**Hand-over after the visit: plugging and testing atomiser cartridges**

The customer is a contract assembler that closes electronic atomiser cartridges by hand and cannot keep up. It is fitting out new halls and wants two machines a month, 24 a year. It needs a floor-standing automatic machine that presses silicone plugs into the three ports of each cartridge and also tests samples.

- **Cartridge:** 10 mm wide, 12 mm high, 40 mm long, up to 10 g, flat underneath. The ports face up on its long centre line, 14 mm and 7 mm behind the middle and 14 mm before it.
- **Plugs:** 5 mm diameter, 4 mm high, with a 0.7 mm lead-in. They come loose, in bulk. Each takes up to 15 N to seat.
- **Output:** 1,000 an hour with one operator, reloading included. Loading is done standing, 800 to 1,000 mm above the floor. Good pieces leave at the right; bad ones are kept apart.
- **Tests:** samples only, at least five together. Puffs are 55 ml over 3 s, with suction up to 6 kPa. A round 10 mm mouthpiece is fitted to each sample by hand.
- **Space:** 3.0 m long, 1.1 m deep and 2.2 m high over everything but the cord and hose. At most 800 kg. It is rolled into place on floors that are not level.
- **Supply:** 220 V, 50 Hz, single phase, 1.5 kW; air at 0.5 MPa.
- **Safety:** the operator must see the work, but no arm may reach moving parts. Opening a guard stops all motion, and nothing may drop. Guards must stand a 100 N push.
- **Price:** they will pay about 60,000 euros a machine.

We build special machines in small numbers. No mould or die pays for itself at 24 a year, and two fitters assemble each machine.

---

**1. Six at a time, because reloading eats the hour**

A 280 mm square tray holds 60 cartridges: five rows of twelve. At 1,000 an hour a tray may last 216 s. If changing it takes 60 s, 156 s remain, or 2.6 s a piece. Handling pieces singly loses, because one cycle of moves takes about 6 s. In groups of six I have 15.6 s a cycle. The pitch is 20 mm, so a group is 120 mm long.

**2. Cartridges rest on fixed combs while they are pressed**

A pallet chain would carry the press force and add up its pitch errors along the line. I choose a walking beam. Two stainless combs, 6 mm thick, hold the cartridges. Acetal nests between them rise 20 mm, step 120 mm, and set the cartridges down again.

- Notches are 10.3 mm wide and the end guides leave 0.2 mm at each end. The part can be off by 0.15 mm sideways and 0.2 mm lengthwise, and the plug by 0.1 mm each way in its lane. Together that is up to 0.39 mm of the plug's 0.7 mm lead-in. The rest is for lining up and for the ports' own tolerance, which has to be measured.
- Comb posts stand directly under stations 1 and 3. Station 2 presses between posts 322 mm apart. Its port is 14 mm off the middle, so the front comb takes about 106 N of the 117 N. With 15 mm of height under the notches, it bends about 0.13 mm.

**3. Three air-driven stations, one for each port**

A level slide fetches six plugs from a vibrating track behind the line. An upright slide presses them in. Ball screws would add six modules and six drives; the price rules them out, since each axis needs only two positions. A stroke nut sets the press depth.

- Six plugs need 6 × 15 = 90 N. A 20 mm cylinder with a 10 mm tail rod gives 0.5 × π/4 × (20² − 10²) = 117.8 N, taken as 117 N.
- The row of tools is 61 mm behind the slide block and 45 mm to its side. The press therefore puts 7.1 and 5.3 N m on it, so I use the long MGN15 block.
- The 30 mm square aluminium beam reaches 110 mm from its column to the tools. Under 117 N it bends about 0.01 mm.
- Station feet can shift 1 mm each way. They are lined up on the combs, then dowelled.

**4. Fitting it into 3.0 by 1.1 m**

The bowls stand behind the line. The rearmost edge is at 855 mm, 5 mm inside the guard frame. The test bank is 855 mm long. Placed after the outfeed belt it would make the machine about 3.6 m long, so it stands behind the belt.

**5. Testing stays out of the cycle**

The mouthpiece is fitted by hand, so testing in the line would need another feeder and another press. Instead the operator pushes samples into six fixed nozzles while the tray is changed. The pumps draw once the doors are shut.

A 46 mm pump bore gives 1,662 mm². A 55 ml puff takes 33 mm of the 100 mm stroke, at 11 mm/s. At 6 kPa the piston needs 10 N; the actuator gives 80 N.

**6. What each axis needs and has**

Servo force is torque × 2π / 10 mm lead × 0.85. Moving masses are estimates, accelerated at 5 m/s² where level.

| Axis | Needs | Has |
|---|---|---|
| Main slide, 4 kg | 20 N | 680 N |
| Tray slide, 7 kg | 35 N | 340 N |
| Unloader traverse, 5 kg | 25 N | 340 N |
| Unloader reach, 2 kg | 10 N | 170 N |
| Loader lift, 1.5 kg | 15 N | 150 N |
| Unloader lift, 1 kg | 10 N | 117 N |
| Transfer lift, 7 kg | 70 N | 2 × 245 N |
| Each finger, 10 g part | under 1 N | by spring, to be tested; 10 N by air, to open |
| Station slide, 2 kg | 10 N | 117 N |

The servos have far more force than they need. The 10 mm lead makes 500 mm/s at 3,000 rpm.

The beam's advance carries about 3.5 kg at 300 mm/s. Its absorber takes 0.16 J of motion plus 157 N × 7 mm = 1.1 J of thrust, against its 3 J rating. The belt's 25 W gear motor turns at 54 rpm, and the belt runs at 135 mm/s.

**7. A table stiff enough to pin things to, under 800 kg**

The table is S235 plate faced to 14 mm, about 245 kg. At 20 mm it would add 105 kg and take the estimated 715 kg to 820 kg. It lies on a welded frame, mostly of 40 × 40 × 2 mm tube. Six casters roll the machine into place. Six M16 feet then raise the casters 5 mm off the floor and level the machine, with 25 mm of thread left to unscrew. How far the floors are out has to be asked.

**8. See in, but keep hands out**

The guard is slotted 40 mm aluminium profile with 5 mm polycarbonate panes and twelve switched doors. An opened door removes drive torque, dumps the air and cuts the 24 V supply of the plug feeders and bowls, which would otherwise go on shaking. The side of each cylinder that holds a lift up keeps its air behind a pilot check, so no lift falls. The drives stay powered, so they need no homing after a tray change.

Grippers closed by air, and suction fed through the dump valve, would let go of cartridges and plugs at each opened door. So the grippers close by spring and open by air. Their valves and the ejectors are fed from ahead of the dump valve, and the controller leaves them as they are: suction lasts, and open fingers stay open.

The belt leaves through an outlet of 390 × 235 mm. The unloader comes within 735 mm of it, and an arm needs at least 850 mm. A folded steel panel therefore closes the outlet round the belt. It leaves a slot 19.5 mm high for the 12 mm cartridges; up to 20 mm, 120 mm of distance is enough (ISO 13857).

**Making it without moulds or dies**

- Frame: sawn tube, welded and powder-coated.
- Cabinet doors, covers, outlet panel, reject box: laser-cut and folded sheet.
- Stands, slides, tool bars: 6061 plate and bar, sawn, routed or milled, then anodised.
- Tray and nests: acetal, routed or milled. Nozzles and tool tips: acetal, turned.
- Centre beam: bright steel bar, nickel-plated. Combs: laser-cut stainless.
- Guard: profile sawn to length; panes routed.
- Bought: ball screw modules, servos, cylinders, rails, grippers, feeders, pumps, valves, electrics.

**Assembly and service**

1. Weld and coat the frame; fit casters, feet and, by hoist, the 245 kg table.
2. Fit the belt and walking beam. The combs are the datum for the stations.
3. Build the loader's pedestal and head, the stations, the unloader and the test bank on the bench. Set the pedestal and the unloader on pins already pressed into the table; line up the stations on the combs, then pin them; screw the test bank down.
4. Slide the wired control panel in through an open end, under its drip roof. Hang the valves under the table.
5. Raise the guard walls, slide the outlet panel in over the belt's end, lower the roof frame, hang the doors, close the ends.

Wrapped bundles of tubes and leads rise through grommets to the loader, stations and unloader. A cable chain serves the loader. Bowls are reached from the rear doors, the control panel through the front cabinet doors and the valves through the rear ones.

**Check against the brief**

The changes called for below are not yet in the model that follows. It can't be released until they are in.

- Output: to be tested. Allowing 10 s a cycle and 60 s a tray gives 60 pieces in 160 s, or 1,350 an hour. The cost is a new tray every 160 s. The one operator also has to fill the next tray: at 1,000 an hour that leaves 2.6 s a cartridge, to be timed.
- Plug force: to be tested. 117 N against 90 N, before seal friction.
- Loading height: met; the tray's top is at 890 mm, the nozzles at 868 mm and the bowls' rims at 910 mm, within 800 to 1,000 mm.
- Good pieces to the right, rejects apart: met, by belt and lift-out reject tray.
- Samples: met for number and puff volume, with six heads and 166 ml a stroke. Suction is to be tested, since the relief valves that guard the sensors open at the same 6 kPa. Valves set higher, within what the sensors bear, have to replace them. The nozzles are 530 mm in from the front, and the first is 73 mm beyond the door opening's edge, so it is reached at a slant.
- Size: met; 2.72 × 0.99 × 1.98 m over belt, handles and lamp, of 3.0 × 1.1 × 2.2 m.
- Mass: to be tested; 715 kg is an estimate, and the machine has to be weighed.
- Supply: to be tested. The servos total 900 W and the feeders 90 W, which leaves 510 W for the rest. The air cylinders are sized at 0.5 MPa.
- Opening a guard stops all motion: met. The doors' safety relay stops drives, belt and air cylinders, and cuts the 24 V supply of the plug feeders and bowls.
- Nothing drops: to be tested. The pilot checks keep the lifts up, and the suction outlasts the dump. The grippers hold by spring, and the spring's grip has to be tested. If the mains or the air supply itself fails, the suction goes, and plugs and cartridges that hang on it can fall. A vacuum reserve behind check valves has to be worked out for that.
- No arm to moving parts: missed at the belt's end. The outlet panel keeps arms from the unloader, but the belt's last 140 mm, outside the guard, can be touched. A cover has to be added above, below and beyond it, within the 0.28 m of length that is left. How the pieces leave that cover without jamming, while hands stay off the belt, has to be worked out and tried.
- 100 N push: missed at the outlet panel, to be tested on the panes. The largest door pane bows about 17 mm by thin-plate theory. The outlet panel's tongue over the belt is 50 mm wide, 50 mm long and 1.5 mm thick. At its tip, 100 N gives 100 × 50 / (50 × 1.5² / 6) = 267 N/mm², which can bend this steel for good. The panel has to be folded from 3 mm sheet, for 67 N/mm².
- Price: not costed; bought parts and hours have to be added up against the 60,000 euros. Air-driven stations, hand-loaded testing and parts cut from stock serve it.

design.py (build123d, millimetres) builds the pieces and their assembly, and ends with product, the parts list, where each made piece names the folder of its shop programs. Its other words: bodies: what moves as one, the first standing still; joins: how the copies of a body hold; joints: a tree, each at 0 in the pose drawn; stops: copies that meet at the end of a range; couples: gears, screws, belts and cables; cables: drawn only; order: each copy with the way it comes from, and how far; show: about six seconds of the product at work; yearly: how many are made in a year; spec: the ratings, loads, sizes and flows of such a product; drives: what moves each axis; tools: tool points with their payload. Part 1 of 6:

FILE: design.py
"""In-line machine that presses silicone plugs into the three ports of atomiser cartridges, and tests samples of them.

A welded cabinet carries a steel table under a glazed guard. From left to right: tray and loader, walking beam with three
stations, unloader with reject box, and a bank of six test heads behind the outfeed belt.
X runs from the left end to the right, Y from the front to the rear, Z up from the floor.
"""

import math
from collections import defaultdict, namedtuple
from functools import cache

from build123d import *


X, Y, Z = Vector(1, 0, 0), Vector(0, 1, 0), Vector(0, 0, 1)
CUT = Mode.SUBTRACT

# ---- Body
LENGTH, DEPTH = 2500, 900
TABLE_Z, TABLE_T = 770, 14  # faced flat from 15 mm plate
GUARD_Z = 1570
SHEET, BEND_R = 1.5, 1.5

# ---- Cabinet
TUBE, TUBE_WALL, TUBE_R, VENT = 40, 2, 3, 5
NARROW_TUBE = 20
PAD_T = 16  # the pads are faced first, welded on against a flat jig, and then drilled and tapped to a template with a magnetic drill
FRAME_Z0, FRAME_Z1 = 110, TABLE_Z - TABLE_T - PAD_T
OPENING_Z0, OPENING_H = FRAME_Z0 + TUBE, FRAME_Z1 - FRAME_Z0 - 2 * TUBE
STUDS_X, MULLION_X = (530, 1280), 1880  # the rear wall is the front wall turned about
PADS_X, MIDDLE_PAD_X, MIDDLE_PAD_L, END_PAD_Y = (TUBE / 2, STUDS_X[0], MULLION_X, LENGTH - TUBE / 2), 1260, 84, 382
FOOT_PLATE, MIDDLE_PLATE_X = (215, 110, 15), 1380
FOOT_AT, CASTER_AT, CASTER_PITCH = (65, 68), (168, 68), (70, 44)
FOOT_D, FOOT_STEM, FOOT_TOP = 72, 16, 135
CASTER_H, WHEEL_D, WHEEL_W = 90, 65, 40
FLOOR_INSET = 24
DOOR_GAP, DOOR_DEPTH, PIVOT_AT = 3, 20, (16, 11)
DOOR_SWING = 118
DOOR_H = OPENING_H - 2 * DOOR_GAP
CABINET_DOORS = {"Narrow door": (464, 45), "Wide door": (704, 45), "Twin door": (575.5, 58.5)}  # width, latch from the free edge
LATCH_FACE, LATCH_CASE, LATCH_PIVOT, CAM_L, CAM_PLAY = (28, 92), (24, 84, 22), 22, 58, 0.8
DOOR_STOP = (15, TUBE - DOOR_DEPTH, 40)
END_PANEL = (DEPTH - 2 * TUBE - 4, OPENING_H - 4)
TAB, TAB_T, TAB_HOLE = 45, 4, 14
FAN_AT, FAN, FAN_PITCH, FAN_OPENING = (144, 283), (120, 38), 105, 114  # 120 mm fan
RECESS_AT, RECESS = (622, 409), (356, 362, 75)
AIR_UNIT_AT, AIR_HOLE_AT = (615, 455), (30, 412)
AIR_AXIS, AIR_FRONT, AIR_BODIES_Y, AIR_BOWLS = 39, 66, (0, 62), (128, 132)
AIR_SLOTS, AIR_SLOT, AIR_SLOT_PITCH = (3, 9), (90, 6), (110, 16)
ISOLATOR_AT, GLAND_AT = (700, 600), (760, 230)
NAMEPLATE, NAMEPLATE_AT = (366, 74, 0.5), (915, 508)
TUBES = {"Corner post": (TUBE, FRAME_Z1 - FRAME_Z0), "Bottom rail": (TUBE, LENGTH - 2 * TUBE), "Top rail": (TUBE, LENGTH - 2 * TUBE),
         "Cross rail": (TUBE, DEPTH - 2 * TUBE), "Door post": (TUBE, OPENING_H), "Mullion": (NARROW_TUBE, OPENING_H),
         "Panel post": (NARROW_TUBE, OPENING_H)}  # depth, length

# ---- Control panel
PANEL_POSTS_X, PANEL_Y = (LENGTH / 2, 2475), 320
PANEL, PANEL_T, PANEL_LIP, PANEL_Z = (1245, 500), 2, 24, 175
DIN_RAIL, DIN_L = (35, 7.5, 27, 1), 720  # EN 60715 top hat rail: width, height, crown, wall
DIN_ROWS, DUCT_ROWS, DUCT = (140, 360), (35, 250, 465), (1160, 30, 50)
DRIP_ROOF, DRIP_ROOF_X = (1130, 170, 12), -35
ISLANDS_AT, DUMP_AT = ((560, 640), (980, 640)), (2150, 700)
ISLAND_L, ISLAND_PLACES = 268, 12
EARTH_AT, TABLE_EARTH_AT, FRAME_EARTH_X = (1400, 245), (1150, 540), 1430
BOND_FROM_HINGE, END_BOND_X, BOND_Z, EARTH_LUG = 70, 250, 630, (16, 4)
GROMMETS = {"loader": (72, 760), "tray": (700, 180), "station 1": (722, 290), "station 2": (895, 170), "station 3": (1135, 170), "line": (985, 350),
            "screen": (1655, 95), "unloader": (1700, 215), "traverse": (1722, 285), "feeders": (980, 770), "bank": (2000, 812)}

# ---- Guard: 40 x 40 profile with 8 mm slots and an M8 core
PROFILE, PROFILE_R, CORE = 40, 2.5, 6.8
SLOT_MOUTH, SLOT_LIP, SLOT_W, SLOT_SIDE, SLOT_DEPTH = 8.2, 4, 20, 8.3, 11.5
CORNER_VOID, COVER_BARB = 5, 0.4
GUARD_H = GUARD_Z - TABLE_Z
BAY_H = GUARD_H - 2 * PROFILE
BAY_Z = TABLE_Z + GUARD_H / 2
FRONT_POSTS_X, REAR_POSTS_X = (580, 1285, 1725), (400, 1360, 1400)
END_BAY = (DEPTH - 3 * PROFILE) / 2
SCREEN_BAY = FRONT_POSTS_X[2] - FRONT_POSTS_X[1] - PROFILE
SCREEN_X, SCREEN_RAIL_Z, OUTLET_RAIL_Z = (FRONT_POSTS_X[1] + FRONT_POSTS_X[2]) / 2, 1143, 1025
SHORT_BAY_H = GUARD_Z - OUTLET_RAIL_Z - 1.5 * PROFILE
SILL_BOLTS_X, SILL_BOLTS_Y = (200, 1000, 2300), (235, 665)
MEMBERS = {"Guard corner": GUARD_H, "Front sill": LENGTH - 2 * PROFILE, "Rear sill": LENGTH - 2 * PROFILE, "End sill": DEPTH - 2 * PROFILE,
           "Front head": LENGTH - 2 * PROFILE, "Rear head": LENGTH - 2 * PROFILE, "End head": DEPTH - 2 * PROFILE, "Roof rail": DEPTH - 2 * PROFILE,
           "Guard post": BAY_H, "Outlet post": GUARD_H - PROFILE, "Short sill": END_BAY, "Outlet rail": END_BAY, "Screen rail": SCREEN_BAY}
SASH_W, SASH_T, SASH_FACE, SASH_WALL, SASH_CHAMBER, SASH_GAP = 35, 20, 5, 2.5, 24, 2
PANE_T, PANE_PLAY, PANE_GROOVE, CLEAT_L = 5, 0.5, 8, 60
DOOR_BAYS = {"Tray": (520, BAY_H), "Station": (665, BAY_H), "Bank": (715, BAY_H), "End": (END_BAY, BAY_H), "Outlet": (END_BAY, SHORT_BAY_H),
             "Loader": (340, BAY_H), "Feed": (460, BAY_H)}  # width and height of the opening
HINGE_LEAF, HINGE_AXIS, KNUCKLE, HINGE_FROM_END = (32, 55, 4), 6, 11, 148
NUT_PITCH = 34
HANDLE, HANDLE_BAR, HANDLE_PITCH, HANDLE_AT = (150, 45, 22), 9, 136, 14
CATCH_FROM_EDGE, CATCH_W, CATCH_DOWN, STRIKE, STRIKE_SCREWS = 70, 44, 13, (90, 3, 18), 44
ROOF_T, ROOF_INSET, ROOF_SCREWS_X = PANE_T, 8, (60, 625, 1190)
FIXED_OPENING, FIXED_PANE_LAP = (SCREEN_BAY, SCREEN_RAIL_Z - TABLE_Z - 1.5 * PROFILE), 8
LAMP_X, LAMP_D, LAMP_TIER, LAMP_OFFSET = 1440, 50, 57, 18

# ---- Operator's panel
FOLD_PLAY = 0.4  # on each side of a folded and coated piece that goes into another
SCREEN_BOX = (SCREEN_BAY - 2 * FOLD_PLAY, GUARD_Z - SCREEN_RAIL_Z - 1.5 * PROFILE - 1, 100)
FACE_PLATE, FACE_WINDOW, FACE_SCREWS = (362, 330, 1.5), (330, 304), (177, 135)
SCREEN, SCREEN_GLASS, SCREEN_CUTOUT, SCREEN_UP = (288, 226), (238, 136), (276, 214), 24
SCREEN_LED_AT = (-108, 85)
BUTTON_HOLE, BUTTON_PITCH, BUTTON_DOWN = 22.3, 54, 124  # IEC 60947-5-1, 22 mm

# ---- Cartridges and their line. They lie along Y on a flat face, which tray, combs and nests key, with two filling ports and a vent
# in the top. Each station presses a silicone plug with a 0.7 lead-in into its own port; the cups take the plain middle
PART_W, PART_L, PART_H, COUNT, PITCH = 10, 40, 12, 6, 20
PORTS_Y = (14, -14, 7)
PLUG_D, PLUG_H = 5, 4
RESERVE = 1  # of stroke, in jaws, tools and cups, when they meet the work
ADVANCE = COUNT * PITCH
LINE_X, LINE_Y, SEAT_Z, GROUPS = 320, 420, 883, 11
ROW = [(k - (COUNT - 1) / 2) * PITCH for k in range(COUNT)]
NOTCH_W, NOTCH_WALL, NOTCH_FLARE, END_PLAY = PART_W + 0.3, 3, 30, 0.2

# ---- Bought ball screw modules: width, height, length, carriage length, screw, carriage's place, range, motor flange, motor folded aside by,
# and the home sensor's place and side. The carriage passes its sensor, and works 5 or more short of each buffer.
Module = namedtuple("Module", "w h length car screw at range flange fold home")
MODULES = {"Main": Module(100, 75, 630, 100, 16, 420, (-310, 40), 60, 110, (80, -1)),
           "Tray": Module(80, 55, 300, 64, 12, 120, (-70, 130), 60, 0, (20, -1)),
           "Reach": Module(55, 50, 220, 50, 10, 160, (-56, 15), 40, -55, (186, 1))}
MODULE_END, MODULE_WALL, MODULE_BASE, CARRIAGE_UP, CASE_L, LEAD, OVERTRAVEL = 15, 6, 12, 10, 40, 10, 5
SERVOS = {60: (50, 70, 14, 5), 40: (30, 46, 8, 4)}  # flange: pilot, bolt circle, shaft, screw
MINI_RAIL, MINI_BLOCK, MINI_PITCH, RAIL_PITCH = (15, 10), (42, 32, 16), (20, 25), 40  # MGN15C; the block's threads are M3, 4 deep
LONG_BLOCK_L, LONG_PITCH = 58.8, (25, 25)  # MGN15H, for the moment of a press
CYLINDER, CYLINDER_PITCH, ROD_D, ROD_THREAD = 36, 25.5, 10, (6, 10)  # 20 mm bore
FLOATING_JOINT = (14, 20)  # between each rod and its guided load
AIR_MPA, PRESS_TIGHT = 0.5, 0.09  # acetal is pressed on a land this tight; the knurl behind the land is drawn smooth

# ---- Loader
MAIN_AT = (105, 70, 1155)
PEDESTAL_Y = 290
PEDESTAL_FOOT, PEDESTAL_WALL, PEDESTAL_RIB = (84, 400, 12), (20, 350, 423), (40, 20, 323)
HEAD_PLATE, HEAD_PLATE_Z = (20, 84, 221), 1080
CHAIN_LUG = (102, 36, 6)
CHAIN_W, CHAIN_H, CHAIN_R, CHAIN_LOOP_Y, CHAIN_FIXED_Y, CHAIN_END = 40, 22, 37, 285, 365, 30
LIFT_BODY, LIFT_TABLE, LIFT_STROKE, LIFT_Z = (53, 76, 180), (12, 84, 195), 50, 1053
FINGER_BAR_T, FINGER_BAR_W, STEM_D, STEM_L = 12, 24, 8, 63
STEM_PILOTS, STEM_PLAY, TIE_BAR = (2, 3), 0.1, (ADVANCE - 4, 10, 3)  # a stem reaches so far into its gripper and into the bar
GRIPPER, JAW_L, JAW_T, JAW_STROKE, JAW_CLEAR = (16, 20, 26), 15, 2.5, 4, 0.1
TRAY_MODULE_AT = (198, 180)
TRAY, TRAY_Y, CARRIER_T = (280, 280, 30), 238, 25
TRAY_ROWS, TRAY_ROW_PITCH, POCKET_DEPTH, FINGER_ROOM, GRIP_NOTCH = 5, 52, 7, 14, (90, 16, 8)
TRAY_PINS, TRAY_PIN_D = ((-130, -130), (130, 78)), 8  # the tray goes on one way round only

# ---- Walking beam
COMB, COMB_Z, COMB_SCREW_UP = (GROUPS * ADVANCE + 10, 6, 20), 868, 7
GUIDE_Y, GUIDE_FLARE = PART_L / 2 + END_PLAY, (9, 20)  # the end guides' lead-in: length and angle
COMB_POST, COMB_POSTS_X = (24, 15, 112), (290, 560, 882, 1160, 1558)
RAISE, LIFTERS_X, LIFTER_SLOT = 20, (440, 1360), (76, 34)
LIFT_BAR, LIFT_BAR_X, LIFT_BAR_Z = (1000, 32, 15), 400, 782
RISERS_X, RISER, RISER_FLANGE, RISER_WEB = (560, 1160), (42, 32, 32), 6.5, 16
BEAM_RAIL_L, BEAM = 190, ((GROUPS - 1) * ADVANCE, 15, 15)
NEST = (ADVANCE - 0.4, 16, 18)
NOSE_BRACKET, NOSE_FOOT, NOSE_AXIS = (12, 36, 43), (18, 6), 24
STOP_BLOCK, STOP_GAP, STOP_AXIS = (16, 32, 42), 22, 32
ABSORBER, ABSORBER_COLLAR, ABSORBER_NUT = (10, 54), (14, 12), (16, 5)  # M10 x 1

# ---- Stations; their origin is on the table, under the line and in the middle of the beam
STATIONS_X, TOOL_X = (605, 845, 1205), -45
STATION_FOOT, COLUMN, COLUMN_Y = (60, 110, 12), (30, 60, 218), -140
STATION_BEAM, STATION_BEAM_Y = (30, 265, 30), -205
STATION_RAIL_L, STATION_STROKE, TOOL_STROKE = 150, 50, 20
SLIDE_PLATE, SLIDE_Y = (96, 50, 12.5), -61
UPRIGHT, UPRIGHT_LEG, UPRIGHT_ARM = (95, 12, 91), 61, 36
TOOL_RAIL_L, SHELF, TOOL_PLATE, TOOL_BAR, TOOL_DROP = 90, (44, 56, 10), (32, 12.5, 85), (ADVANCE, 30, 12), 7
HOLDER_D, HOLDER_L, HOLDER_THREAD, HOLDER_SPIGOT, HOLDER_BORE, TOOL_BORE = 14, 18, (6, 8), (8, 8), (4, 21), 2.5
ELBOW_UP, BARB_REACH = 4.5, 11
TIP_L, TIP_NOSE = 33, (8, 15)
AMPLIFIER, SENSOR_PLATE_T, SENSOR_HANGER, AMPLIFIER_Z, AMPLIFIER_PITCH = (34, 12, 86), 3, 14, 128, 44
FIBRES_AT, FIBRE_HEAD = ((-7, 137), (5, 130)), (6, 15)
TRACK, TRACK_NOSE, LANE_W, LANE_DEPTH = (ADVANCE + 10, 150, 25), 10, PLUG_D + 0.2, PLUG_H + 1
NOSE_STEP, LANE_COVER_T = (PLUG_D, 3), 3  # the first plugs stand half free, before the cover
FEEDER, FEEDER_FOOT, FEEDER_Y = (56, 130, 101), (90, 10), 75
BOWL_D, BOWL_Z, BOWL_Y, BOWL_DRIVE_D, BOWL_FOOT = 190, (64, 140), 276, 140, (150, 10)

# ---- Unloader and reject box
GANTRY_AT, GANTRY, GANTRY_ARCH = (1291, 250), (15, 310, 380), (100, 170)
GANTRY_RIB, GANTRY_RIB_Y, PROP = (60, 20, 320), 360, (35, 20, 280)
FIBRE_BLOCK, FIBRE_BLOCK_Z, EYES_X = (34, 48, 15), 942, (12, 12, 26)
CROSS_PLATE, CROSS_Y, CROSS_Z = (300, 15, 80), 305, 1010
SADDLE, REACH_SHELF, REACH_AT = (244, 12, 77), (50, 135, 10), (1640, 330)
PICK_BODY, PICK_Z, PICK_RODS_Z = (35, 70, 190), 965, 1300
PICK_STAGE, PICK_STROKE = 30, 100  # the first stage reaches the combs, the whole stroke the belt
PICK_ARM_T, CUPS_AT, CUP_L, CUP_BARB, MOTOR_GUARD = 10, (-17.5, -80), 30 + RESERVE, 7, (52, 230, 3)
REJECT_AT, REJECT, REJECT_LID_L, REJECT_EAR = (1327, 54, 800), (218, 334, 86), 272, 22
REJECT_POST, REJECT_RAIL, REJECT_GRIP = (20, 20, 116), (200, 20, 30), (9, 22, 34)
REJECT_TRAY, REJECT_TRAY_LIP = (212, 60, 40), 10
TRAY_KNOB = (36, 32, 24)

# ---- Conveyor
BELT_X, BELT_Y, SIDE_PLATE, BELT_GAP = 1575, 367.5, (1095, 10, 45), 65
ROLLER_D, ROLLER_L, ROLLER_UP, ROLLERS_X, CROWN = 32, 61, 23, (25, 1051), (0.3, 15)
AXLE_D, AXLE_SHOULDER, TAKE_UP = 12, 14, (1039, 77)
SMALL_BEARING, BEARING_FLANGE, IDLER_BORE, SEAT_TIGHT = (12, 21, 5), (23, 1.1), 18, 0.01  # 6801, F6801; the seats of their outer rings are M7
BELT_W, BELT_T, BED, BED_X = 58, 1.5, (955, BELT_GAP, 8), 45
BED_SCREWS_X = (175, 475, 775)
FENCE_FOOT, FENCE_H, FENCE_SCREW_X, FENCE_PITCH = 16, 63, 157, 118
FENCE_NOTCH = (170, 25)  # the rear fence is this low where the pick arm comes down
OUTLET_PANEL, OUTLET_PLAY = (END_BAY - 2 * FOLD_PLAY, OUTLET_RAIL_Z - PROFILE / 2 - TABLE_Z - 2, 30), 1.5
OUTLET_SLOT, OUTLET_NUT_UP = 19.5, 30  # over the belt; above 20 an arm would need 850 of distance
BELT_MOTOR_DROP, MOTOR_HANGER, PULLEY_COVER = 100, (84, 10, 105), (66, 46, 30)
DRIVE_COVER = (MOTOR_HANGER[0], MOTOR_HANGER[2] - 1, PULLEY_COVER[2])
PULLEYS = {"Roller pulley": (31.8, 12), "Belt motor pulley": (47.7, 10)}  # pitch circle, bore; 5M
PULLEY_L, PULLEY_HUB, TIMING_W, TIMING_T = 22, 9, 10, 2

# ---- Test bank
BANK_AT, BANK, BANK_T, BANK_SEAM, BANK_CHAMFER = (1595, 600), (855, 250, 524), 10, 374, 20
WINDOW, WINDOW_Z, WINDOW_R, WINDOW_LAP, WINDOW_T = (740, 120), 218, 30, 20, 3
HEADS, HEAD_X, HEAD_PITCH, PORT_Z = 6, 77, 130, 98
DISC_D, DISC_T, DISC_HOLE = 56, 1, 18
PORT_NOSE, PORT_COLLAR = (12, 45), (16, 4)
PORT_THREAD, PORT_RELIEF, PORT_TAIL, PORT_BORE = (10, 12), (7.8, 2.5), (6, 12), 4
NOZZLE, NOZZLE_SOCKET, NOZZLE_BORE, NOZZLE_MOUTH = (17, 36), 15, 7.5, (10.2, 12)  # for a sample's round 10 mm mouthpiece
O_RING, RING_GROOVE, RING_AT = (9.5, 1.5), (12.4, 2), 4  # the mouthpiece squeezes it by 20%
TEST_VALVE, TEST_VALVE_AT, TEST_VALVE_SCREWS = (30, 22, 44), (63, 92), (14, 12)
BANK_EARTH_AT = (36, 359)
DECK_Z, DECK_W, PUMP_Y, PUMP_STROKE = 132, 170, 120, 100
BOARD, BOARD_AT, BOARD_UP = (156, 50, 1.6), (402, 204), 8
BOARD_HOLES = [(i * (BOARD[0] / 2 - 5), j * (BOARD[1] / 2 - 5)) for i in (-1, 0, 1) for j in (-1, 1)]
SENSORS_X, SENSOR_Y, SENSOR_PORT = [(k - (HEADS - 1) / 2) * 20 for k in range(HEADS)], -4, 16

# ---- Screws: coarse pitch and clearance hole (ISO 273), heads across and high
THREAD = {3: (0.5, 3.4), 4: (0.7, 4.5), 5: (0.8, 5.5), 6: (1, 6.6), 8: (1.25, 9), 10: (1.5, 11), 16: (2, 17.5)}
CAP_HEAD = {3: 5.5, 4: 7, 5: 8.5, 6: 10, 8: 13}
BUTTON_HEAD = {3: (5.7, 1.65), 4: (7.6, 2.2), 5: (9.5, 2.75), 6: (10.5, 3.3), 8: (14, 4.4)}
KEY = {3: 2, 4: 2.5, 5: 3, 6: 4, 8: 5, 10: 6}
SUNK_HEAD = 2.24
WASHERS, SETTING = {5: (5.3, 10, 1), 6: (6.4, 12, 1.6), 8: (8.4, 16, 1.6)}, 1  # ISO 7089; what stands under them can be set so far each way
TOOTHED_WASHER = (5.3, 10, 0.6)  # DIN 6798 A, at the earth joints; drawn pressed flat and without its teeth
DOWELS, DOWEL_FIT = {4: 16, 6: 20}, 0.02  # ISO 2338: diameter and length; so tight in the table, and so loose in what it locates
DIAMOND_D, DIAMOND_HEAD, DIAMOND_LAND, DIAMOND_FLANK = 6, 5.97, 1, 30  # shank ground to m6; the relieved head takes up 0.14 of pitch each way
DIAMOND_COLLAR, COLLAR_PLAY = (8, 1), 0.2  # the collar seats on the table, shut in under a countersink that also leads the head in
STANDARDS = {"Cap": "ISO4762 M", "Button": "ISO7380 M", "Sunk": "ISO10642 M", "Set": "ISO4026 M", "Tapping": "TAPPING "}


# ======================================================================================================================
# Hole series. The layout further down screws the pieces together and so gives each its holes; drill() cuts them.
# ======================================================================================================================

Hole = namedtuple("Hole", "at along d depth through tap tap_depth countersink ream", defaults=(0, 0, 0, False))
holes = defaultdict(dict)


def drill(piece):
    """Cuts the piece's holes into the part that is being built. Threads are plain, at the major diameter."""
    tools = []
    for hole in holes[piece].values():
        mouth = Plane(hole.at, z_dir=hole.along)
        tools.append(Solid.make_cylinder(hole.d / 2, hole.depth, mouth))
        if hole.tap:
            tools.append(Solid.make_cylinder(hole.tap / 2, hole.tap_depth, mouth))
        if hole.countersink:
            tools.append(Solid.make_cone(hole.countersink / 2, hole.d / 2, (hole.countersink - hole.d) / 2, mouth))
    if tools:
        add(tools, mode=CUT)


def block(xs, ys, zs, mode=Mode.ADD):
    """A box between two values on each axis; one number is a size about 0."""
    spans = [s if isinstance(s, tuple) else (-s / 2, s / 2) for s in (xs, ys, zs)]
    with Locations(tuple(min(s) for s in spans)):
        Box(*(abs(b - a) for a, b in spans), align=Align.MIN, mode=mode)


def rod(d, length, at=(0, 0, 0), along=Z, mode=Mode.ADD):
    """A cylinder from a point along a direction."""
    add(Solid.make_cylinder(d / 2, length, Plane(at, z_dir=along)), mode=mode)


def hexagon(flats, length, at=(0, 0, 0), along=Z, mode=Mode.ADD):
    with BuildSketch(Plane(at, z_dir=along)) as section:
        RegularPolygon(flats / 2, 6, major_radius=False)
    extrude(section.sketch, amount=length, mode=mode)


def shape(points, plane=Plane.XY, radius=0, at=None):
    """A polygon as a sketch; the corners listed in `at` (all, if none are) are rounded."""
    with BuildSketch(plane) as sketch:
        with BuildLine():
            Polyline(*points, close=True)
        make_face()
        if radius:
            fillet([v for v in sketch.vertices() if at is None or any(math.dist((v.X, v.Y), points[k]) < 1e-6 for k in at)], radius)
    return sketch.sketch


def grid(across, along, z=0):
    """The four corners of a hole pattern."""
    return [(i * across / 2, j * along / 2, z) for i in (-1, 1) for j in (-1, 1)]


def bar(piece, size, corner=0):
    """A rectangular plate or bar, from the corner at its origin."""
    with BuildPart() as part:
        with BuildSketch():
            if corner:
                RectangleRounded(size[0], size[1], corner, align=Align.MIN)
            else:
                Rectangle(size[0], size[1], align=Align.MIN)
        extrude(amount=size[2])
        drill(piece)
    return part.part


def turned(piece, profile):
    """A piece revolved about Z from its half section of (radius, z) points."""
    with BuildPart() as part:
        revolve(shape(profile, Plane.XZ), Axis.Z)
        drill(piece)
    return part.part


def folded(points, t, plane=Plane.XY):
    """The section of a bent sheet: `points` run along its outside, which lies to the right."""
    line = [Vector(p) for p in points]
    normals = [Z.cross(b - a).normalized() for a, b in zip(line, line[1:])]
    inward = [normals[0], *((m + n) / (1 + m.dot(n)) for m, n in zip(normals, normals[1:])), normals[-1]]
    inside = [p + n * t for p, n in zip(line, inward)]
    radius, leftward = max(BEND_R, t), [m.cross(n).Z > 0 for m, n in zip(normals, normals[1:])]
    with BuildSketch(plane) as section:
        with BuildLine():
            FilletPolyline(*line, radius=[radius + t * left for left in leftward])
            FilletPolyline(*inside, radius=[radius + t * (not left) for left in leftward])
            Line(line[0], inside[0])
            Line(line[-1], inside[-1])
        make_face()
    return section.sketch


def pan(width, height, depth, t=SHEET, sides=(X, Y, -X, -Y)):
    """Adds a sheet about the origin, its outer face on z = 0, with flanges folded up on the sides named."""
    bend = max(BEND_R, t) + t
    reach = lambda side: (width if side.X else height) / 2 - bend * (side in sides)
    block((-reach(-X), reach(X)), (-reach(-Y), reach(Y)), (0, t))
    for side in sides:
        edge, run = reach(side) + bend, side.cross(Z)
        start = Plane(-run * reach(-run), x_dir=side, z_dir=run)
        extrude(folded([(edge - 2 * bend, 0), (edge, 0), (edge, depth)], t, start), amount=reach(run) + reach(-run), dir=run)


# ======================================================================================================================
# Standard parts
# ======================================================================================================================

@cache
def make_screw(kind, d, length):
    """Cap (ISO 4762), button (ISO 7380), sunk (ISO 10642), set (ISO 4026) or tapping screw."""
    r, tip = d / 2, d / 10
    point = [(r - tip, -length), (r, tip - length)]
    if kind == "Cap":
        head = [(r, 0), (CAP_HEAD[d] / 2, 0), (CAP_HEAD[d] / 2, d - tip), (CAP_HEAD[d] / 2 - tip, d)]
    elif kind == "Sunk":
        head = [(r, r - SUNK_HEAD * r), (SUNK_HEAD * r, 0)]
    elif kind == "Set":
        head = [(r, 0)]
    elif kind == "Tapping":
        point, head = [(0.4, -length), (r, 0.8 * d - length)], [(r, 0), (4, 0), (4, 2), (2.6, 3.5)]
    else:
        across, high = BUTTON_HEAD[round(d)]
        head = [(r, 0), (across / 2, 0), (across / 2, high / 5), (across / 2.8, high * 0.75), (across / 4.2, high)]
    top = head[-1][1]
    with BuildPart() as screw:
        revolve(shape([(0, -length), *point, *head, (0, top)], Plane.XZ), Axis.Z)
        flats = {"Cap": KEY.get(d + 1 + (d > 5), 0), "Set": d / 2}.get(kind, KEY[round(d)])
        hexagon(flats, d * 0.4, (0, 0, top), -Z, CUT)
    return screw.part


@cache
def make_ring(bore, outside, width):
    """A washer, spacer or bearing ring."""
    with BuildPart() as ring:
        with BuildSketch():
            Circle(outside / 2)
            Circle(bore / 2, mode=CUT)
        extrude(amount=width)
    return ring.part


def make_bearing_ring(bearing, inner):
    bore, outside, width = bearing
    race = bore + (outside - bore) * 0.32
    return make_ring(bore, race, width) if inner else make_ring(race + 0.1, outside, width)


def make_lock_nut():
    with BuildPart() as nut:
        hexagon(24, 8)
        rod(FOOT_STEM, 8, mode=CUT)
    return nut.part


def make_clinch_nut():
    return turned("Clinch nut", [(2.5, -0.9), (3.2, -0.9), (3.2, 0), (4.35, 0), (4.35, 2), (2.5, 2)])


def make_flanged_outer_ring():
    with BuildPart() as ring:
        add(make_bearing_ring(SMALL_BEARING, False))
        add(make_ring(SMALL_BEARING[1] - 1, *BEARING_FLANGE))
    return ring.part


def make_locating_pin():
    r = TRAY_PIN_D / 2
    return turned("Locating pin", [(0, -12), (2, -12), (2.5, -11.5), (2.5, 0), (r, 0), (r, 5), (r - 1.5, 8), (0, 8)])


def make_dowel(d):
    r, lead, length = d / 2, d / 10, DOWELS[d]
    return turned("Dowel", [(0, 0), (r - lead, 0), (r, lead), (r, length - lead), (r - lead, length), (0, length)])


def make_diamond_pin():
    """A round shank, a collar, and a head that bears on two lands only, across X."""
    r, head, lead, length = DIAMOND_D / 2, DIAMOND_HEAD / 2, DIAMOND_D / 10, DOWELS[DIAMOND_D]
    slope = math.tan(math.radians(DIAMOND_FLANK))
    apex = math.sqrt(head ** 2 - (DIAMOND_LAND / 2) ** 2) + DIAMOND_LAND / 2 / slope
    with BuildPart() as pin:
        revolve(shape([(0, length / 2), (head, length / 2), (head, length - 2 * lead), (head - 2 * lead, length), (0, length)], Plane.XZ), Axis.Z)
        extrude(shape([(apex * slope, 0), (0, apex), (-apex * slope, 0), (0, -apex)]), amount=length, mode=Mode.INTERSECT)
        revolve(shape([(0, 0), (r - lead, 0), (r, lead), (r, length / 2), (0, length / 2)], Plane.XZ), Axis.Z)
        rod(*DIAMOND_COLLAR, (0, 0, length / 2))
    return pin.part


def make_absorber_nut():
    with BuildPart() as nut:
        hexagon(*ABSORBER_NUT)
        rod(ABSORBER[0], ABSORBER_NUT[1], mode=CUT)
    return nut.part


def make_clinch_stud():
    return turned("Clinch stud", [(0, 0), (2.5, 0), (2.5, 11.4), (1.9, 12), (0, 12)])


def make_nut():
    with BuildPart() as nut:
        hexagon(8, 4.7)
        rod(5, 4.7, mode=CUT)
    return nut.part


def make_earth_stud():
    """Weld stud with its ring terminal, which points along X, and its nut."""
    reach, up = EARTH_LUG
    with BuildPart() as stud:
        rod(9, 2)
        rod(5, 12)
        rod(10, 1, (0, 0, 2))
        hexagon(8, 4, (0, 0, 3))
        block((0, reach), 4, (2, 3))
        rod(4, 8, (reach - 8, 0, up), X)
    return stud.part


def make_o_ring():
    bore, cord = O_RING
    with BuildPart() as ring:
        Torus((bore + cord) / 2, cord / 2)
    return ring.part


def slot_nut(piece, length):
    """A sliding nut for the 8 mm slot: the profile's face is z = 0, the slot runs along X."""
    with BuildPart() as nut:
        block(length, SLOT_W - 4, (-SLOT_SIDE - 0.7, -SLOT_LIP))
        block(length, SLOT_MOUTH - 0.4, (-SLOT_LIP, -2))
        drill(piece)
    return nut.part


def make_double_slot_nut():
    return slot_nut("Double slot nut", NUT_PITCH + 14)


def make_slot_nut():
    return slot_nut("Slot nut", 18)


# ======================================================================================================================
# Cabinet
# ======================================================================================================================

def box_tube(piece):
    """Frame tube along Z, with a vent for welding that looks along +Y."""
    depth, length = TUBES[piece]
    with BuildPart() as tube:
        with BuildSketch():
            RectangleRounded(TUBE, depth, TUBE_R)
            RectangleRounded(TUBE - 2 * TUBE_WALL, depth - 2 * TUBE_WALL, TUBE_R - TUBE_WALL, mode=CUT)
        extrude(amount=length)
        drill(piece)
    return tube.part


def make_corner_post():
    return box_tube("Corner post")


def make_bottom_rail():
    return box_tube("Bottom rail")


def make_top_rail():
    return box_tube("Top rail")


def make_cross_rail():
    return box_tube("Cross rail")


def make_door_post():
    return box_tube("Door post")


def make_mullion():
    return box_tube("Mullion")


def make_panel_post():
    return box_tube("Panel post")


def make_table_pad():
    return bar("Table pad", (TUBE, TUBE, PAD_T), TUBE_R)


def make_middle_pad():
    return bar("Middle pad", (MIDDLE_PAD_L, TUBE, PAD_T), TUBE_R)


def make_foot_plate():
    return bar("Foot plate", FOOT_PLATE, TUBE_R)


def make_door_stop():
    return bar("Door stop", DOOR_STOP)


def make_corner_tab():
    with BuildPart() as tab:
        extrude(shape([(0, 0), (TAB, 0), (TAB, TAB_T), (TAB_T, TAB), (0, TAB)]), amount=TAB_T)
        drill("Corner tab")
    return tab.part


def make_cabinet_floor():
    """Lies on the bottom rails, notched round the posts."""
    play = 2
    front = [(x - LENGTH / 2, (TUBE - DEPTH) / 2) for x in (TUBE / 2, *STUDS_X, MULLION_X, LENGTH - TUBE / 2)]
    with BuildPart() as floor:
        with BuildSketch():
            Rectangle(LENGTH - 2 * FLOOR_INSET, DEPTH - 2 * FLOOR_INSET)
            with Locations(*front, *((-x, -y) for x, y in front)):
                Rectangle(TUBE + 2 * play, TUBE + 2 * play, mode=CUT)
            with Locations(*((x - LENGTH / 2, PANEL_Y + TUBE / 2 - DEPTH / 2) for x in PANEL_POSTS_X)):
                Rectangle(NARROW_TUBE + 2 * play, TUBE + 2 * play, mode=CUT)
        extrude(amount=SHEET)
    return floor.part


def make_table():
    with BuildPart() as table:
        with BuildSketch():
            RectangleRounded(LENGTH, DEPTH, TUBE_R, align=Align.MIN)
            with Locations(*((x, LINE_Y) for x in LIFTERS_X)):
                RectangleRounded(*LIFTER_SLOT, 8, mode=CUT)
            with Locations((BELT_X + ROLLERS_X[0], BELT_Y + BELT_GAP / 2 + SIDE_PLATE[1] + 18)):
                RectangleRounded(60, 22, 8, mode=CUT)  # for the conveyor's timing belt
        extrude(amount=TABLE_T)
        drill("Table")
    return table.part


def make_levelling_foot():
    with BuildPart() as foot:
        revolve(shape([(0, 7), (FOOT_D / 2, 7), (FOOT_D / 2, 19), (13, 42), (11, 50), (FOOT_STEM / 2, 50), (FOOT_STEM / 2, FOOT_TOP), (0, FOOT_TOP)], Plane.XZ), Axis.Z)
        hexagon(30, 18, (0, 0, 50))
    return foot.part


def make_foot_pad():
    return turned("Foot pad", [(0, 0), (FOOT_D / 2 - 2, 0), (FOOT_D / 2, 2), (FOOT_D / 2, 7), (0, 7)])


def make_caster_fork():
    """Low swivel caster; its plate's top is z = 0."""
    axle = (0, -10, WHEEL_D / 2 - CASTER_H)
    with BuildPart() as fork:
        block(CASTER_PITCH[0] + 18, CASTER_PITCH[1] + 18, (-4, 0))
        rod(52, 12, (0, 0, -16))
        extrude(shape([(-30, -16), (28, -16), (22, -35), (0, -70), (-28, -70), (-32, -40)], Plane.YZ, 6), amount=WHEEL_W / 2 + 5, both=True)
        block(WHEEL_W + 2, 100, (-80, -21), CUT)
        rod(12, WHEEL_W + 16, Vector(axle) - X * (WHEEL_W / 2 + 8), X)
        drill("Caster fork")
    return fork.part


def make_caster_wheel():
    with BuildPart() as wheel:
        rod(WHEEL_D, WHEEL_W, (-WHEEL_W / 2, -10, WHEEL_D / 2 - CASTER_H), X)
        fillet(wheel.edges().filter_by(GeomType.CIRCLE), 8)
        rod(12.1, WHEEL_W, (-WHEEL_W / 2, -10, WHEEL_D / 2 - CASTER_H), X, CUT)
    return wheel.part


def cabinet_door(piece):
    """A pan with the latch toward +X."""
    width, latch = CABINET_DOORS[piece]
    with BuildPart() as door:
        pan(width, DOOR_H, DOOR_DEPTH)
        with BuildSketch(), Locations((width / 2 - latch, 0)):
            Rectangle(LATCH_CASE[0] + 0.4, LATCH_CASE[1] + 0.4)
        extrude(amount=SHEET, mode=CUT)
        drill(piece)
    return door.part


def make_narrow_door():
    return cabinet_door("Narrow door")


def make_wide_door():
    return cabinet_door("Wide door")


def make_twin_door():
    return cabinet_door("Twin door")


def make_latch_case():
    """Flush push-button latch: the door's face is y = 0."""
    with BuildPart() as case:
        block(LATCH_FACE[0], (-2, 0), LATCH_FACE[1])
        fillet(case.edges().filter_by(Axis.Y), 3)
        block(LATCH_CASE[0], (0, LATCH_CASE[2]), LATCH_CASE[1])
        rod(10.1, 30, (0, -2, LATCH_PIVOT), Y, CUT)
        drill("Latch case")
    return case.part


def make_latch_lever():
    with BuildPart() as lever:
        block(18, (-3.6, -2.1), (-8, LATCH_PIVOT + 10))
        rod(10, TUBE + CAM_PLAY + 2.1, (0, -2.1, LATCH_PIVOT), Y)
        rod(14, 3, (0, LATCH_CASE[2] + 0.1, LATCH_PIVOT), Y)
        drill("Latch lever")
    return lever.part


def make_latch_button():
    with BuildPart() as button:
        block(18, (-3.6, -2), (-29, -11))
        block(1.5, (-3.6, -2.6), (-23, -17), CUT)  # keyway
    return button.part


def make_latch_strap():
    with BuildPart() as strap:
        block(LATCH_CASE[0] + 8, (SHEET, LATCH_CASE[2] + 3), (-32, -8))
        block(LATCH_CASE[0] + 2, (SHEET, LATCH_CASE[2]), (-32, -8), CUT)
        drill("Latch strap")
    return strap.part


def make_latch_cam():
    with BuildPart() as cam:
        block((-9, CAM_L), (0, 2.5), 18)
        fillet(cam.edges().filter_by(Axis.Y), 6)
        drill("Latch cam")
    return cam.part


def make_nameplate():
    return bar("Nameplate", NAMEPLATE)


def end_panel_point(y, z):
    """A place on the right end panel, in the panel's own X and Y."""
    return y - DEPTH / 2, z - OPENING_Z0 - OPENING_H / 2


def make_right_panel():
    with BuildPart() as panel:
        with BuildSketch():
            RectangleRounded(*END_PANEL, 2)
            with Locations(end_panel_point(*FAN_AT)):
                Circle(FAN_OPENING / 2, mode=CUT)
            with Locations(end_panel_point(*RECESS_AT)):
                Rectangle(RECESS[0] - 2 * SHEET, RECESS[1] - 2 * SHEET, mode=CUT)
        extrude(amount=SHEET)
        drill("Right panel")
    return panel.part


def make_left_panel():
    """With the cooling air's inlet, the isolator and the mains gland."""
    with BuildPart() as panel:
        with BuildSketch():
            RectangleRounded(*END_PANEL, 2)
            with Locations((100, -120)), GridLocations(*AIR_SLOT_PITCH, *AIR_SLOTS):
                SlotOverall(*AIR_SLOT, mode=CUT)
        extrude(amount=SHEET)
        drill("Left panel")
    return panel.part


def make_air_recess():
    with BuildPart() as recess:
        pan(*RECESS)
        drill("Air recess")
    return recess.part


def make_fan_frame():
    """Stands behind z = 0."""
    size, depth = FAN
    with BuildPart() as frame:
        block(size, size, (-depth, 0))
        fillet(frame.edges().filter_by(Axis.Z), 5)
        rod(FAN_OPENING + 2, depth, along=-Z, mode=CUT)
        block(size, 6, (-depth, 3 - depth))
        block(6, size, (-depth, 3 - depth))
        rod(46, 8, (0, 0, -depth))
        rod(8, depth - 6, (0, 0, -depth))
        drill("Fan frame")
    return frame.part


def make_fan_rotor():
    with BuildPart() as rotor:
        rod(50, 25, (0, 0, -29.8))
        for k in range(5):
            with Locations(Rot(0, 0, 72 * k) * Location((38, 0, -17), (55, 0, 0))):
                Box(31, 1.5, 34)
        rod(8.1, 24, (0, 0, -29.8), mode=CUT)
    return rotor.part


def make_fan_guard():
    wire, reach = 1.6, FAN_PITCH / 2
    with BuildPart() as guard:
        with BuildSketch():
            for r in range(57, 8, -7):
                Circle(r)
                Circle(r - wire, mode=CUT)
            for angle in (45, 135):
                Rectangle(2 * reach * math.sqrt(2), 2 * wire, rotation=angle)
            with GridLocations(FAN_PITCH, FAN_PITCH, 2, 2):
                Circle(5)
        extrude(amount=wire)
        drill("Fan guard")
    return guard.part


def make_air_unit():
    """Filter regulator and lubricator, G1/4; it hangs on a wall at x = 0. Its bowl guards have sight slots."""
    with BuildPart() as unit:
        block((0, 12), (-20, 82), 24)
        for y, bowl in zip(AIR_BODIES_Y, AIR_BOWLS):
            with BuildSketch(Plane.XY.offset(-28)), Locations((AIR_AXIS, y)):
                RectangleRounded(54, 54, 3)
            extrude(amount=56)
            rod(46, bowl - 28, (AIR_AXIS, y, -28), -Z)
            for way in (X, Vector(1, -2, 0).normalized()):
                with BuildSketch(Plane(Vector(AIR_AXIS, y, -86) + way * 20, x_dir=Z, z_dir=way)):
                    SlotOverall(62, 7)
                extrude(amount=4, mode=CUT)
        block((24, 54), (27, 35), 30)
        rod(16, 18, (AIR_AXIS, 89, 0), Y)
        drill("Air unit")
    return unit.part


def make_regulator_knob():
    with BuildPart() as knob:
        revolve(shape([(0, 0), (26, 0), (26, 10), (20, 16), (20, 34), (18, 34), (18, 36), (19, 36), (19, 70), (16, 73), (0, 73)], Plane.XZ), Axis.Z)
        with BuildSketch(Plane.XY.offset(40)), PolarLocations(20, 12):
            Circle(2.5)
        extrude(amount=33, mode=CUT)
    return knob.part


def make_air_unit_front():
    with BuildPart() as front:
        block((0, 2), 48, 50)
    return front.part


def make_air_gauge():
    with BuildPart() as gauge:
        block((2, 6), 30, 32)
        fillet(gauge.edges().filter_by(Axis.X), 4)
        rod(24, 1.5, (6, 0, 0), -X, CUT)
    return gauge.part


def make_bowl_release():
    with BuildPart() as release:
        block((-4, 1), 16, (-52, -28))
        for z in (-47, -43, -39):
            block((0, 1), 16, (z, z + 2), CUT)
    return release.part


def make_bowl_drain():
    return turned("Bowl drain", [(0, 0), (10, 0), (10, -10), (7, -11), (7, -22), (0, -22)])


def make_oil_dome():
    return turned("Oil dome", [(0, 0), (6, 0), (6, 16), (9, 16), (9, 29), (8, 30), (0, 30)])


def make_inlet_fitting():
    with BuildPart() as fitting:
        hexagon(28, 8, along=-Y)
        rod(20, 18, along=-Y)
    return fitting.part


def make_isolator():
    """Panel isolator: its switch block lies behind the panel."""
    with BuildPart() as switch:
        block(60, 60, (-70, 0))
        rod(8, 14)
        drill("Isolator")
    return switch.part


def make_isolator_knob():
    with BuildPart() as knob:
        rod(40, 10, (0, 0, 6))
        block(12, 54, (10, 30))
        rod(8.1, 8, (0, 0, 6), mode=CUT)
        drill("Isolator knob")
    return knob.part


def make_mains_gland():
    with BuildPart() as gland:
        rod(20, 12, along=-Z)
        hexagon(24, 8)
        rod(22, 16, (0, 0, 8))
        rod(11, 36, (0, 0, -12), mode=CUT)
    return gland.part


def make_gland_nut():
    with BuildPart() as nut:
        hexagon(26, 6)
        rod(20, 6, mode=CUT)
    return nut.part


# ======================================================================================================================
# Guard
# ======================================================================================================================

@cache
def guard_section():
    face, floor = PROFILE / 2, SLOT_W / 2 - (SLOT_DEPTH - SLOT_SIDE)
    half = [(SLOT_MOUTH / 2, face), (SLOT_MOUTH / 2, face - SLOT_LIP), (SLOT_W / 2, face - SLOT_LIP), (SLOT_W / 2, face - SLOT_SIDE), (floor, face - SLOT_DEPTH)]
    slot = shape([*half[::-1], *((-x, y) for x, y in half)])
    with BuildSketch() as section:
        RectangleRounded(PROFILE, PROFILE, PROFILE_R)
        with PolarLocations(0, 4):
            add(slot, mode=CUT)
        with GridLocations(PROFILE - 2 * CORNER_VOID, PROFILE - 2 * CORNER_VOID, 2, 2):
            Rectangle(CORNER_VOID, CORNER_VOID, mode=CUT)
        Circle(CORE / 2, mode=CUT)
    return section.sketch


def guard_member(piece):
    with BuildPart() as member:
        extrude(guard_section(), amount=MEMBERS[piece])
        drill(piece)
    return member.part


def make_guard_corner():
    return guard_member("Guard corner")


def make_front_sill():
    return guard_member("Front sill")


def make_rear_sill():
    return guard_member("Rear sill")


def make_end_sill():
    return guard_member("End sill")


def make_front_head():
    return guard_member("Front head")


def make_rear_head():
    return guard_member("Rear head")


def make_end_head():
    return guard_member("End head")


def make_roof_rail():
    return guard_member("Roof rail")


def make_guard_post():
    return guard_member("Guard post")


def make_outlet_post():
    return guard_member("Outlet post")


def make_short_sill():
    return guard_member("Short sill")


def make_outlet_rail():
    return guard_member("Outlet rail")


def make_screen_rail():
    return guard_member("Screen rail")


def make_outlet_panel():
    """Closes the guard round the conveyor; a tongue hangs between the fences, low over the belt. Y is up, Z inward."""
    x, table_y = PROFILE + END_BAY / 2 - BELT_Y, -OUTLET_PANEL[1] / 2 - 1
    plates = BELT_GAP / 2 + SIDE_PLATE[1]
    near, far = plates - FENCE_FOOT - OUTLET_PLAY, plates - FENCE_FOOT + SHEET + OUTLET_PLAY  # round a fence
    with BuildPart() as panel:
        pan(*OUTLET_PANEL)
        axle = plates + 3 + OUTLET_PLAY  # the idler's axle stands 3 out of each side plate, and the panel passes over it
        block((x - axle, x + axle), (table_y, table_y + SIDE_PLATE[2] + 5), (0, OUTLET_PANEL[2]), CUT)
        block((x - far, x + far), (table_y, table_y + ROLLER_UP + ROLLER_D / 2 + BELT_T + OUTLET_SLOT), (0, SHEET), CUT)
        for s in (-1, 1):
            block((x + s * near, x + s * far), (table_y, table_y + SIDE_PLATE[2] + FENCE_H + 2), (0, SHEET), CUT)
        drill("Outlet panel")
    return panel.part


def make_slot_cover(length):
    """Snaps into a slot along Z; the profile's face is y = 0, and its outside is +Y."""
    leg = SLOT_MOUTH / 2
    half = [(leg + 1, 1), (leg + 1, 0), (leg, 0), (leg, -SLOT_LIP), (leg + COVER_BARB, -SLOT_LIP), (leg - 0.4, -SLOT_LIP - 1.5), (leg - 1, -SLOT_LIP - 1.5), (leg - 1, 0)]
    with BuildPart() as cover:
        extrude(shape([*half, *((-x, y) for x, y in half[::-1])]), amount=length, dir=Z)
    return cover.part


@cache
def sash_section():
    """Door profile: X from the outer edge to the glass, Y from the face inward."""
    with BuildSketch() as section:
        Rectangle(SASH_W, SASH_T, align=Align.MIN)
        with Locations((SASH_WALL, SASH_FACE)):
            Rectangle(SASH_CHAMBER - SASH_WALL, SASH_T - SASH_FACE - SASH_WALL, align=Align.MIN, mode=CUT)
        with Locations((SASH_W, SASH_T / 2)):
            Rectangle(2 * PANE_GROOVE, PANE_T + PANE_PLAY, mode=CUT)
    return section.sketch


def sash_size(door):
    return tuple(side - 2 * SASH_GAP for side in DOOR_BAYS[door])


SASHES = {**{f"{door} door rail": sash_size(door)[0] for door in DOOR_BAYS if door != "Outlet"},
          "Hinge stile": sash_size("End")[1], "Handle stile": sash_size("End")[1],
          "Short hinge stile": sash_size("Outlet")[1], "Short handle stile": sash_size("Outlet")[1]}
PANES = {f"{door} door pane": tuple(side - 2 * (SASH_W - PANE_GROOVE) - 1 for side in sash_size(door)) for door in DOOR_BAYS}


def sash(piece):
    """A door member along Z, about its middle, mitred at both ends."""
    half = SASHES[piece] / 2
    with BuildPart() as member:
        extrude(sash_section(), amount=half, both=True)
        for end in (-1, 1):
            extrude(shape([(0, end * half), (SASH_W, end * half), (SASH_W, end * (half - SASH_W))], Plane.XZ), amount=SASH_T, both=True, mode=CUT)
        drill(piece)
    return member.part


def make_tray_door_rail():
    return sash("Tray door rail")


def make_station_door_rail():
    return sash("Station door rail")


def make_bank_door_rail():
    return sash("Bank door rail")


def make_end_door_rail():
    return sash("End door rail")


def make_loader_door_rail():
    return sash("Loader door rail")


def make_feed_door_rail():
    return sash("Feed door rail")


def make_hinge_stile():
    return sash("Hinge stile")


def make_handle_stile():
    return sash("Handle stile")


def make_short_hinge_stile():
    return sash("Short hinge stile")


def make_short_handle_stile():
    return sash("Short handle stile")


def pane(piece):
    with BuildPart() as sheet:
        with BuildSketch():
            Rectangle(*PANES[piece])
        extrude(amount=PANE_T)
    return sheet.part


def make_tray_door_pane():
    return pane("Tray door pane")

def make_station_door_pane():
    return pane("Station door pane")


def make_bank_door_pane():
    return pane("Bank door pane")


def make_end_door_pane():
    return pane("End door pane")


def make_outlet_door_pane():
    return pane("Outlet door pane")


def make_loader_door_pane():
    return pane("Loader door pane")


def make_feed_door_pane():
    return pane("Feed door pane")


def make_fixed_pane():
    with BuildPart() as sheet:
        with BuildSketch():
            Rectangle(*(side + 2 * FIXED_PANE_LAP for side in FIXED_OPENING))
        extrude(amount=PANE_T / 2, both=True)
    return sheet.part


def make_pane_gasket():
    """A rubber channel round the fixed pane, which fills the profile's slot."""
    with BuildPart() as gasket:
        block(*(side + 2 * SLOT_DEPTH for side in FIXED_OPENING), SLOT_MOUTH)
        block(*(side + 2 * FIXED_PANE_LAP for side in FIXED_OPENING), PANE_T, CUT)
        block(*FIXED_OPENING, SLOT_MOUTH, CUT)
    return gasket.part


def make_left_roof():
    return bar("Left roof", (LENGTH / 2 - ROOF_INSET - 0.5, DEPTH - 2 * ROOF_INSET, ROOF_T), 3)


def make_right_roof():
    return bar("Right roof", (LENGTH / 2 - ROOF_INSET - 0.5, DEPTH - 2 * ROOF_INSET, ROOF_T), 3)


def make_corner_cleat():
    """Die-cast cleat that fills the chambers of two door members."""
    near, far = SASH_WALL, SASH_CHAMBER
    with BuildPart() as cleat:
        corner = [(near, near), (CLEAT_L, near), (CLEAT_L, far), (far, far), (far, CLEAT_L), (near, CLEAT_L)]
        extrude(shape(corner, Plane.XZ.offset(-SASH_FACE)), amount=SASH_T - SASH_FACE - SASH_WALL, dir=Y)
    return cleat.part


def hinge_leaf(piece, side):
    """Butt hinge about Z, lying on y = 0. The post's leaf (side -1) has the outer knuckles and the pin."""
    width, height, t = HINGE_LEAF
    third, pin = height / 3, (0, -HINGE_AXIS, -height / 2)
    with BuildPart() as leaf:
        block((0, side * width), (-t, 0), height)
        rod(KNUCKLE, height, pin)
        if side < 0:
            block(KNUCKLE + 1, (-KNUCKLE - 2, 1), third + 0.2, CUT)
            rod(5, height, pin)
        else:
            for end in (-1, 1):
                block(KNUCKLE + 1, (-KNUCKLE - 2, 1), (end * third / 2, end * height), CUT)
            rod(5.1, height, pin, mode=CUT)
        drill(piece)
    return leaf.part


def make_post_leaf():
    return hinge_leaf("Post leaf", -1)


def make_door_leaf():
    return hinge_leaf("Door leaf", 1)


def make_door_handle():
    """Bow handle that stands on y = 0."""
    length, reach, width = HANDLE
    half, foot, slope = length / 2, length - HANDLE_PITCH, 20
    bow = [(0, half), (slope - reach, half), (-reach, half - slope), (-reach, slope - half), (slope - reach, -half), (0, -half), (0, foot - half),
           (slope - reach + 2, foot - half), (HANDLE_BAR - reach, slope + 3 - half), (HANDLE_BAR - reach, half - slope - 3), (slope - reach + 2, half - foot), (0, half - foot)]
    with BuildPart() as handle:
        extrude(shape(bow, Plane.YZ), amount=width / 2, both=True)
        fillet([edge for edge in handle.edges().filter_by(Axis.X) if edge.center().Y < 0], 4)
        for end in (-1, 1):
            rod(9, reach, (0, -18, end * HANDLE_PITCH / 2), -Y, CUT)
        drill("Door handle")
    return handle.part


def make_door_catch():
    """Magnetic catch on a shield-shaped bracket: the guard's outer face is y = 0, the head rail's underside z = 0."""
    with BuildPart() as catch:
        extrude(shape([(-26, 32), (-26, 6), (-12, -30), (12, -30), (26, 6), (26, 32)], Plane.XZ.offset(-PROFILE), 4), amount=3, dir=Y)
        block(CATCH_W, (SASH_T + STRIKE[1], PROFILE), (-CATCH_DOWN - STRIKE[2] / 2, STRIKE[2] / 2 - CATCH_DOWN))
        rod(8, 2, (0, PROFILE + 3, -CATCH_DOWN), Y)  # the magnet's screw
        hexagon(2.5, 1.5, (0, PROFILE + 5, -CATCH_DOWN), -Y, CUT)
        drill("Door catch")
    return catch.part


def make_door_switch():
    with BuildPart() as switch:
        rod(12, 52, (CATCH_W / 2, SASH_T + 10, -CATCH_DOWN), X)
        rod(6, 8, (CATCH_W / 2 + 52, SASH_T + 10, -CATCH_DOWN), X)
    return switch.part


def make_strike_plate():
    """Steel for the catch's magnet, with the switch's coded actuator."""
    with BuildPart() as strike:
        block(STRIKE[0], (0, STRIKE[1]), STRIKE[2])
        fillet(strike.edges().filter_by(Axis.Y), 3)
        drill("Strike plate")
    return strike.part


def make_lamp_base():
    """Folding foot of the tower lamp, with the socket for its stem."""
    with BuildPart() as base:
        block((-28, 44), 30, (0, 4))
        block(20, 26, (4, 41))
        rod(48, 40, (-12, 0, 41), X)
        rod(24, 68, (LAMP_OFFSET, 0, 41))
        rod(10, 3, (28, 0, 41), X)
        drill("Lamp base")
    return base.part


def make_lamp_stem():
    return make_ring(12, 17, 70)


def make_lamp_socket():
    return turned("Lamp socket", [(0, 0), (12, 0), (12, 12), (LAMP_D / 2, 20), (LAMP_D / 2, 41), (0, 41)])


def make_lamp_tier():
    return turned("Lamp tier", [(0, 0), (LAMP_D / 2 + 1, 0), (LAMP_D / 2 + 1, 10), (LAMP_D / 2 - 1, 11), (LAMP_D / 2 - 1, LAMP_TIER), (0, LAMP_TIER)])


def make_lamp_cap():
    return turned("Lamp cap", [(0, 0), (LAMP_D / 2, 0), (LAMP_D / 2, 8), (LAMP_D / 2 - 3, 11), (0, 11)])


def make_screen_box():
    with BuildPart() as box:
        pan(*SCREEN_BOX)
        with BuildSketch():
            RectangleRounded(*FACE_WINDOW, 4)
        extrude(amount=SHEET, mode=CUT)
        drill("Screen box")
    return box.part


def make_screen_lid():
    """Fits into the back of the box."""
    with BuildPart() as lid:
        pan(SCREEN_BOX[0] - 2 * (SHEET + FOLD_PLAY), SCREEN_BOX[1] - 2 * SHEET - 1, 20, sides=(X, -X))
        drill("Screen lid")
    return lid.part


def make_face_plate():
    with BuildPart() as plate:
        with BuildSketch():
            RectangleRounded(*FACE_PLATE[:2], 2)
            with Locations((0, SCREEN_UP)):
                Rectangle(*SCREEN_CUTOUT, mode=CUT)
        extrude(amount=FACE_PLATE[2])
        drill("Face plate")
    return plate.part


def make_touch_screen():
    """Its bezel lies on z = 0, its case behind."""
    with BuildPart() as screen:
        with BuildSketch():
            RectangleRounded(*SCREEN, 8)
        extrude(amount=6)
        chamfer(screen.edges().group_by(Axis.Z)[-1], 2)
        block(*SCREEN_GLASS, (5, 6), CUT)
        rod(5, 1, (*SCREEN_LED_AT, 6), -Z, CUT)
        block(SCREEN_CUTOUT[0] - 1, SCREEN_CUTOUT[1] - 1, (-32, 0))
        drill("Touch screen")
    return screen.part


def make_screen_glass():
    with BuildPart() as glass:
        block(*SCREEN_GLASS, (5, 6))
    return glass.part


def make_screen_clamp():
    with BuildPart() as clamp:
        block((-12, 8), 20, (-35, -32))
        block((2, 8), 20, (-32, -FACE_PLATE[2]))
        drill("Screen clamp")
    return clamp.part


def make_button_body():
    return turned("Button body", [(0, -48), (9.5, -48), (9.5, -14), (11, -14), (11, 0), (17, 0), (17, 4), (15, 11), (12, 11), (12, 8), (0, 8)])


def make_button_nut():
    return make_ring(22, 29, 6)


def make_button_cap():
    return turned("Button cap", [(0, 8), (11.8, 8), (11.8, 12), (10, 13), (0, 13)])


def make_mushroom():
    return turned("Mushroom", [(0, 8), (11.8, 8), (11.8, 22), (21, 24), (21, 32), (17, 37), (0, 39)])


def make_selector_knob():
    with BuildPart() as knob:
        rod(23.6, 6, (0, 0, 8))
        with Locations(Location((0, 0, 21), (0, 0, -45))):
            Box(7, 26, 14)
    return knob.part


def make_work_light():
    """LED bar under the roof rail."""
    with BuildPart() as light:
        block(24, 640, (-3, 0))
        block(24, 590, (-22, -3))
        fillet(light.edges().filter_by(Axis.Y).group_by(Axis.Z)[0], 10)
        drill("Work light")
    return light.part


# ======================================================================================================================
# ======================================================================================================================

def screw_height(m):
    return m.h / 2 + 4.5


def module_pulley_d(m):
    return 38 if m.flange == 60 else 24
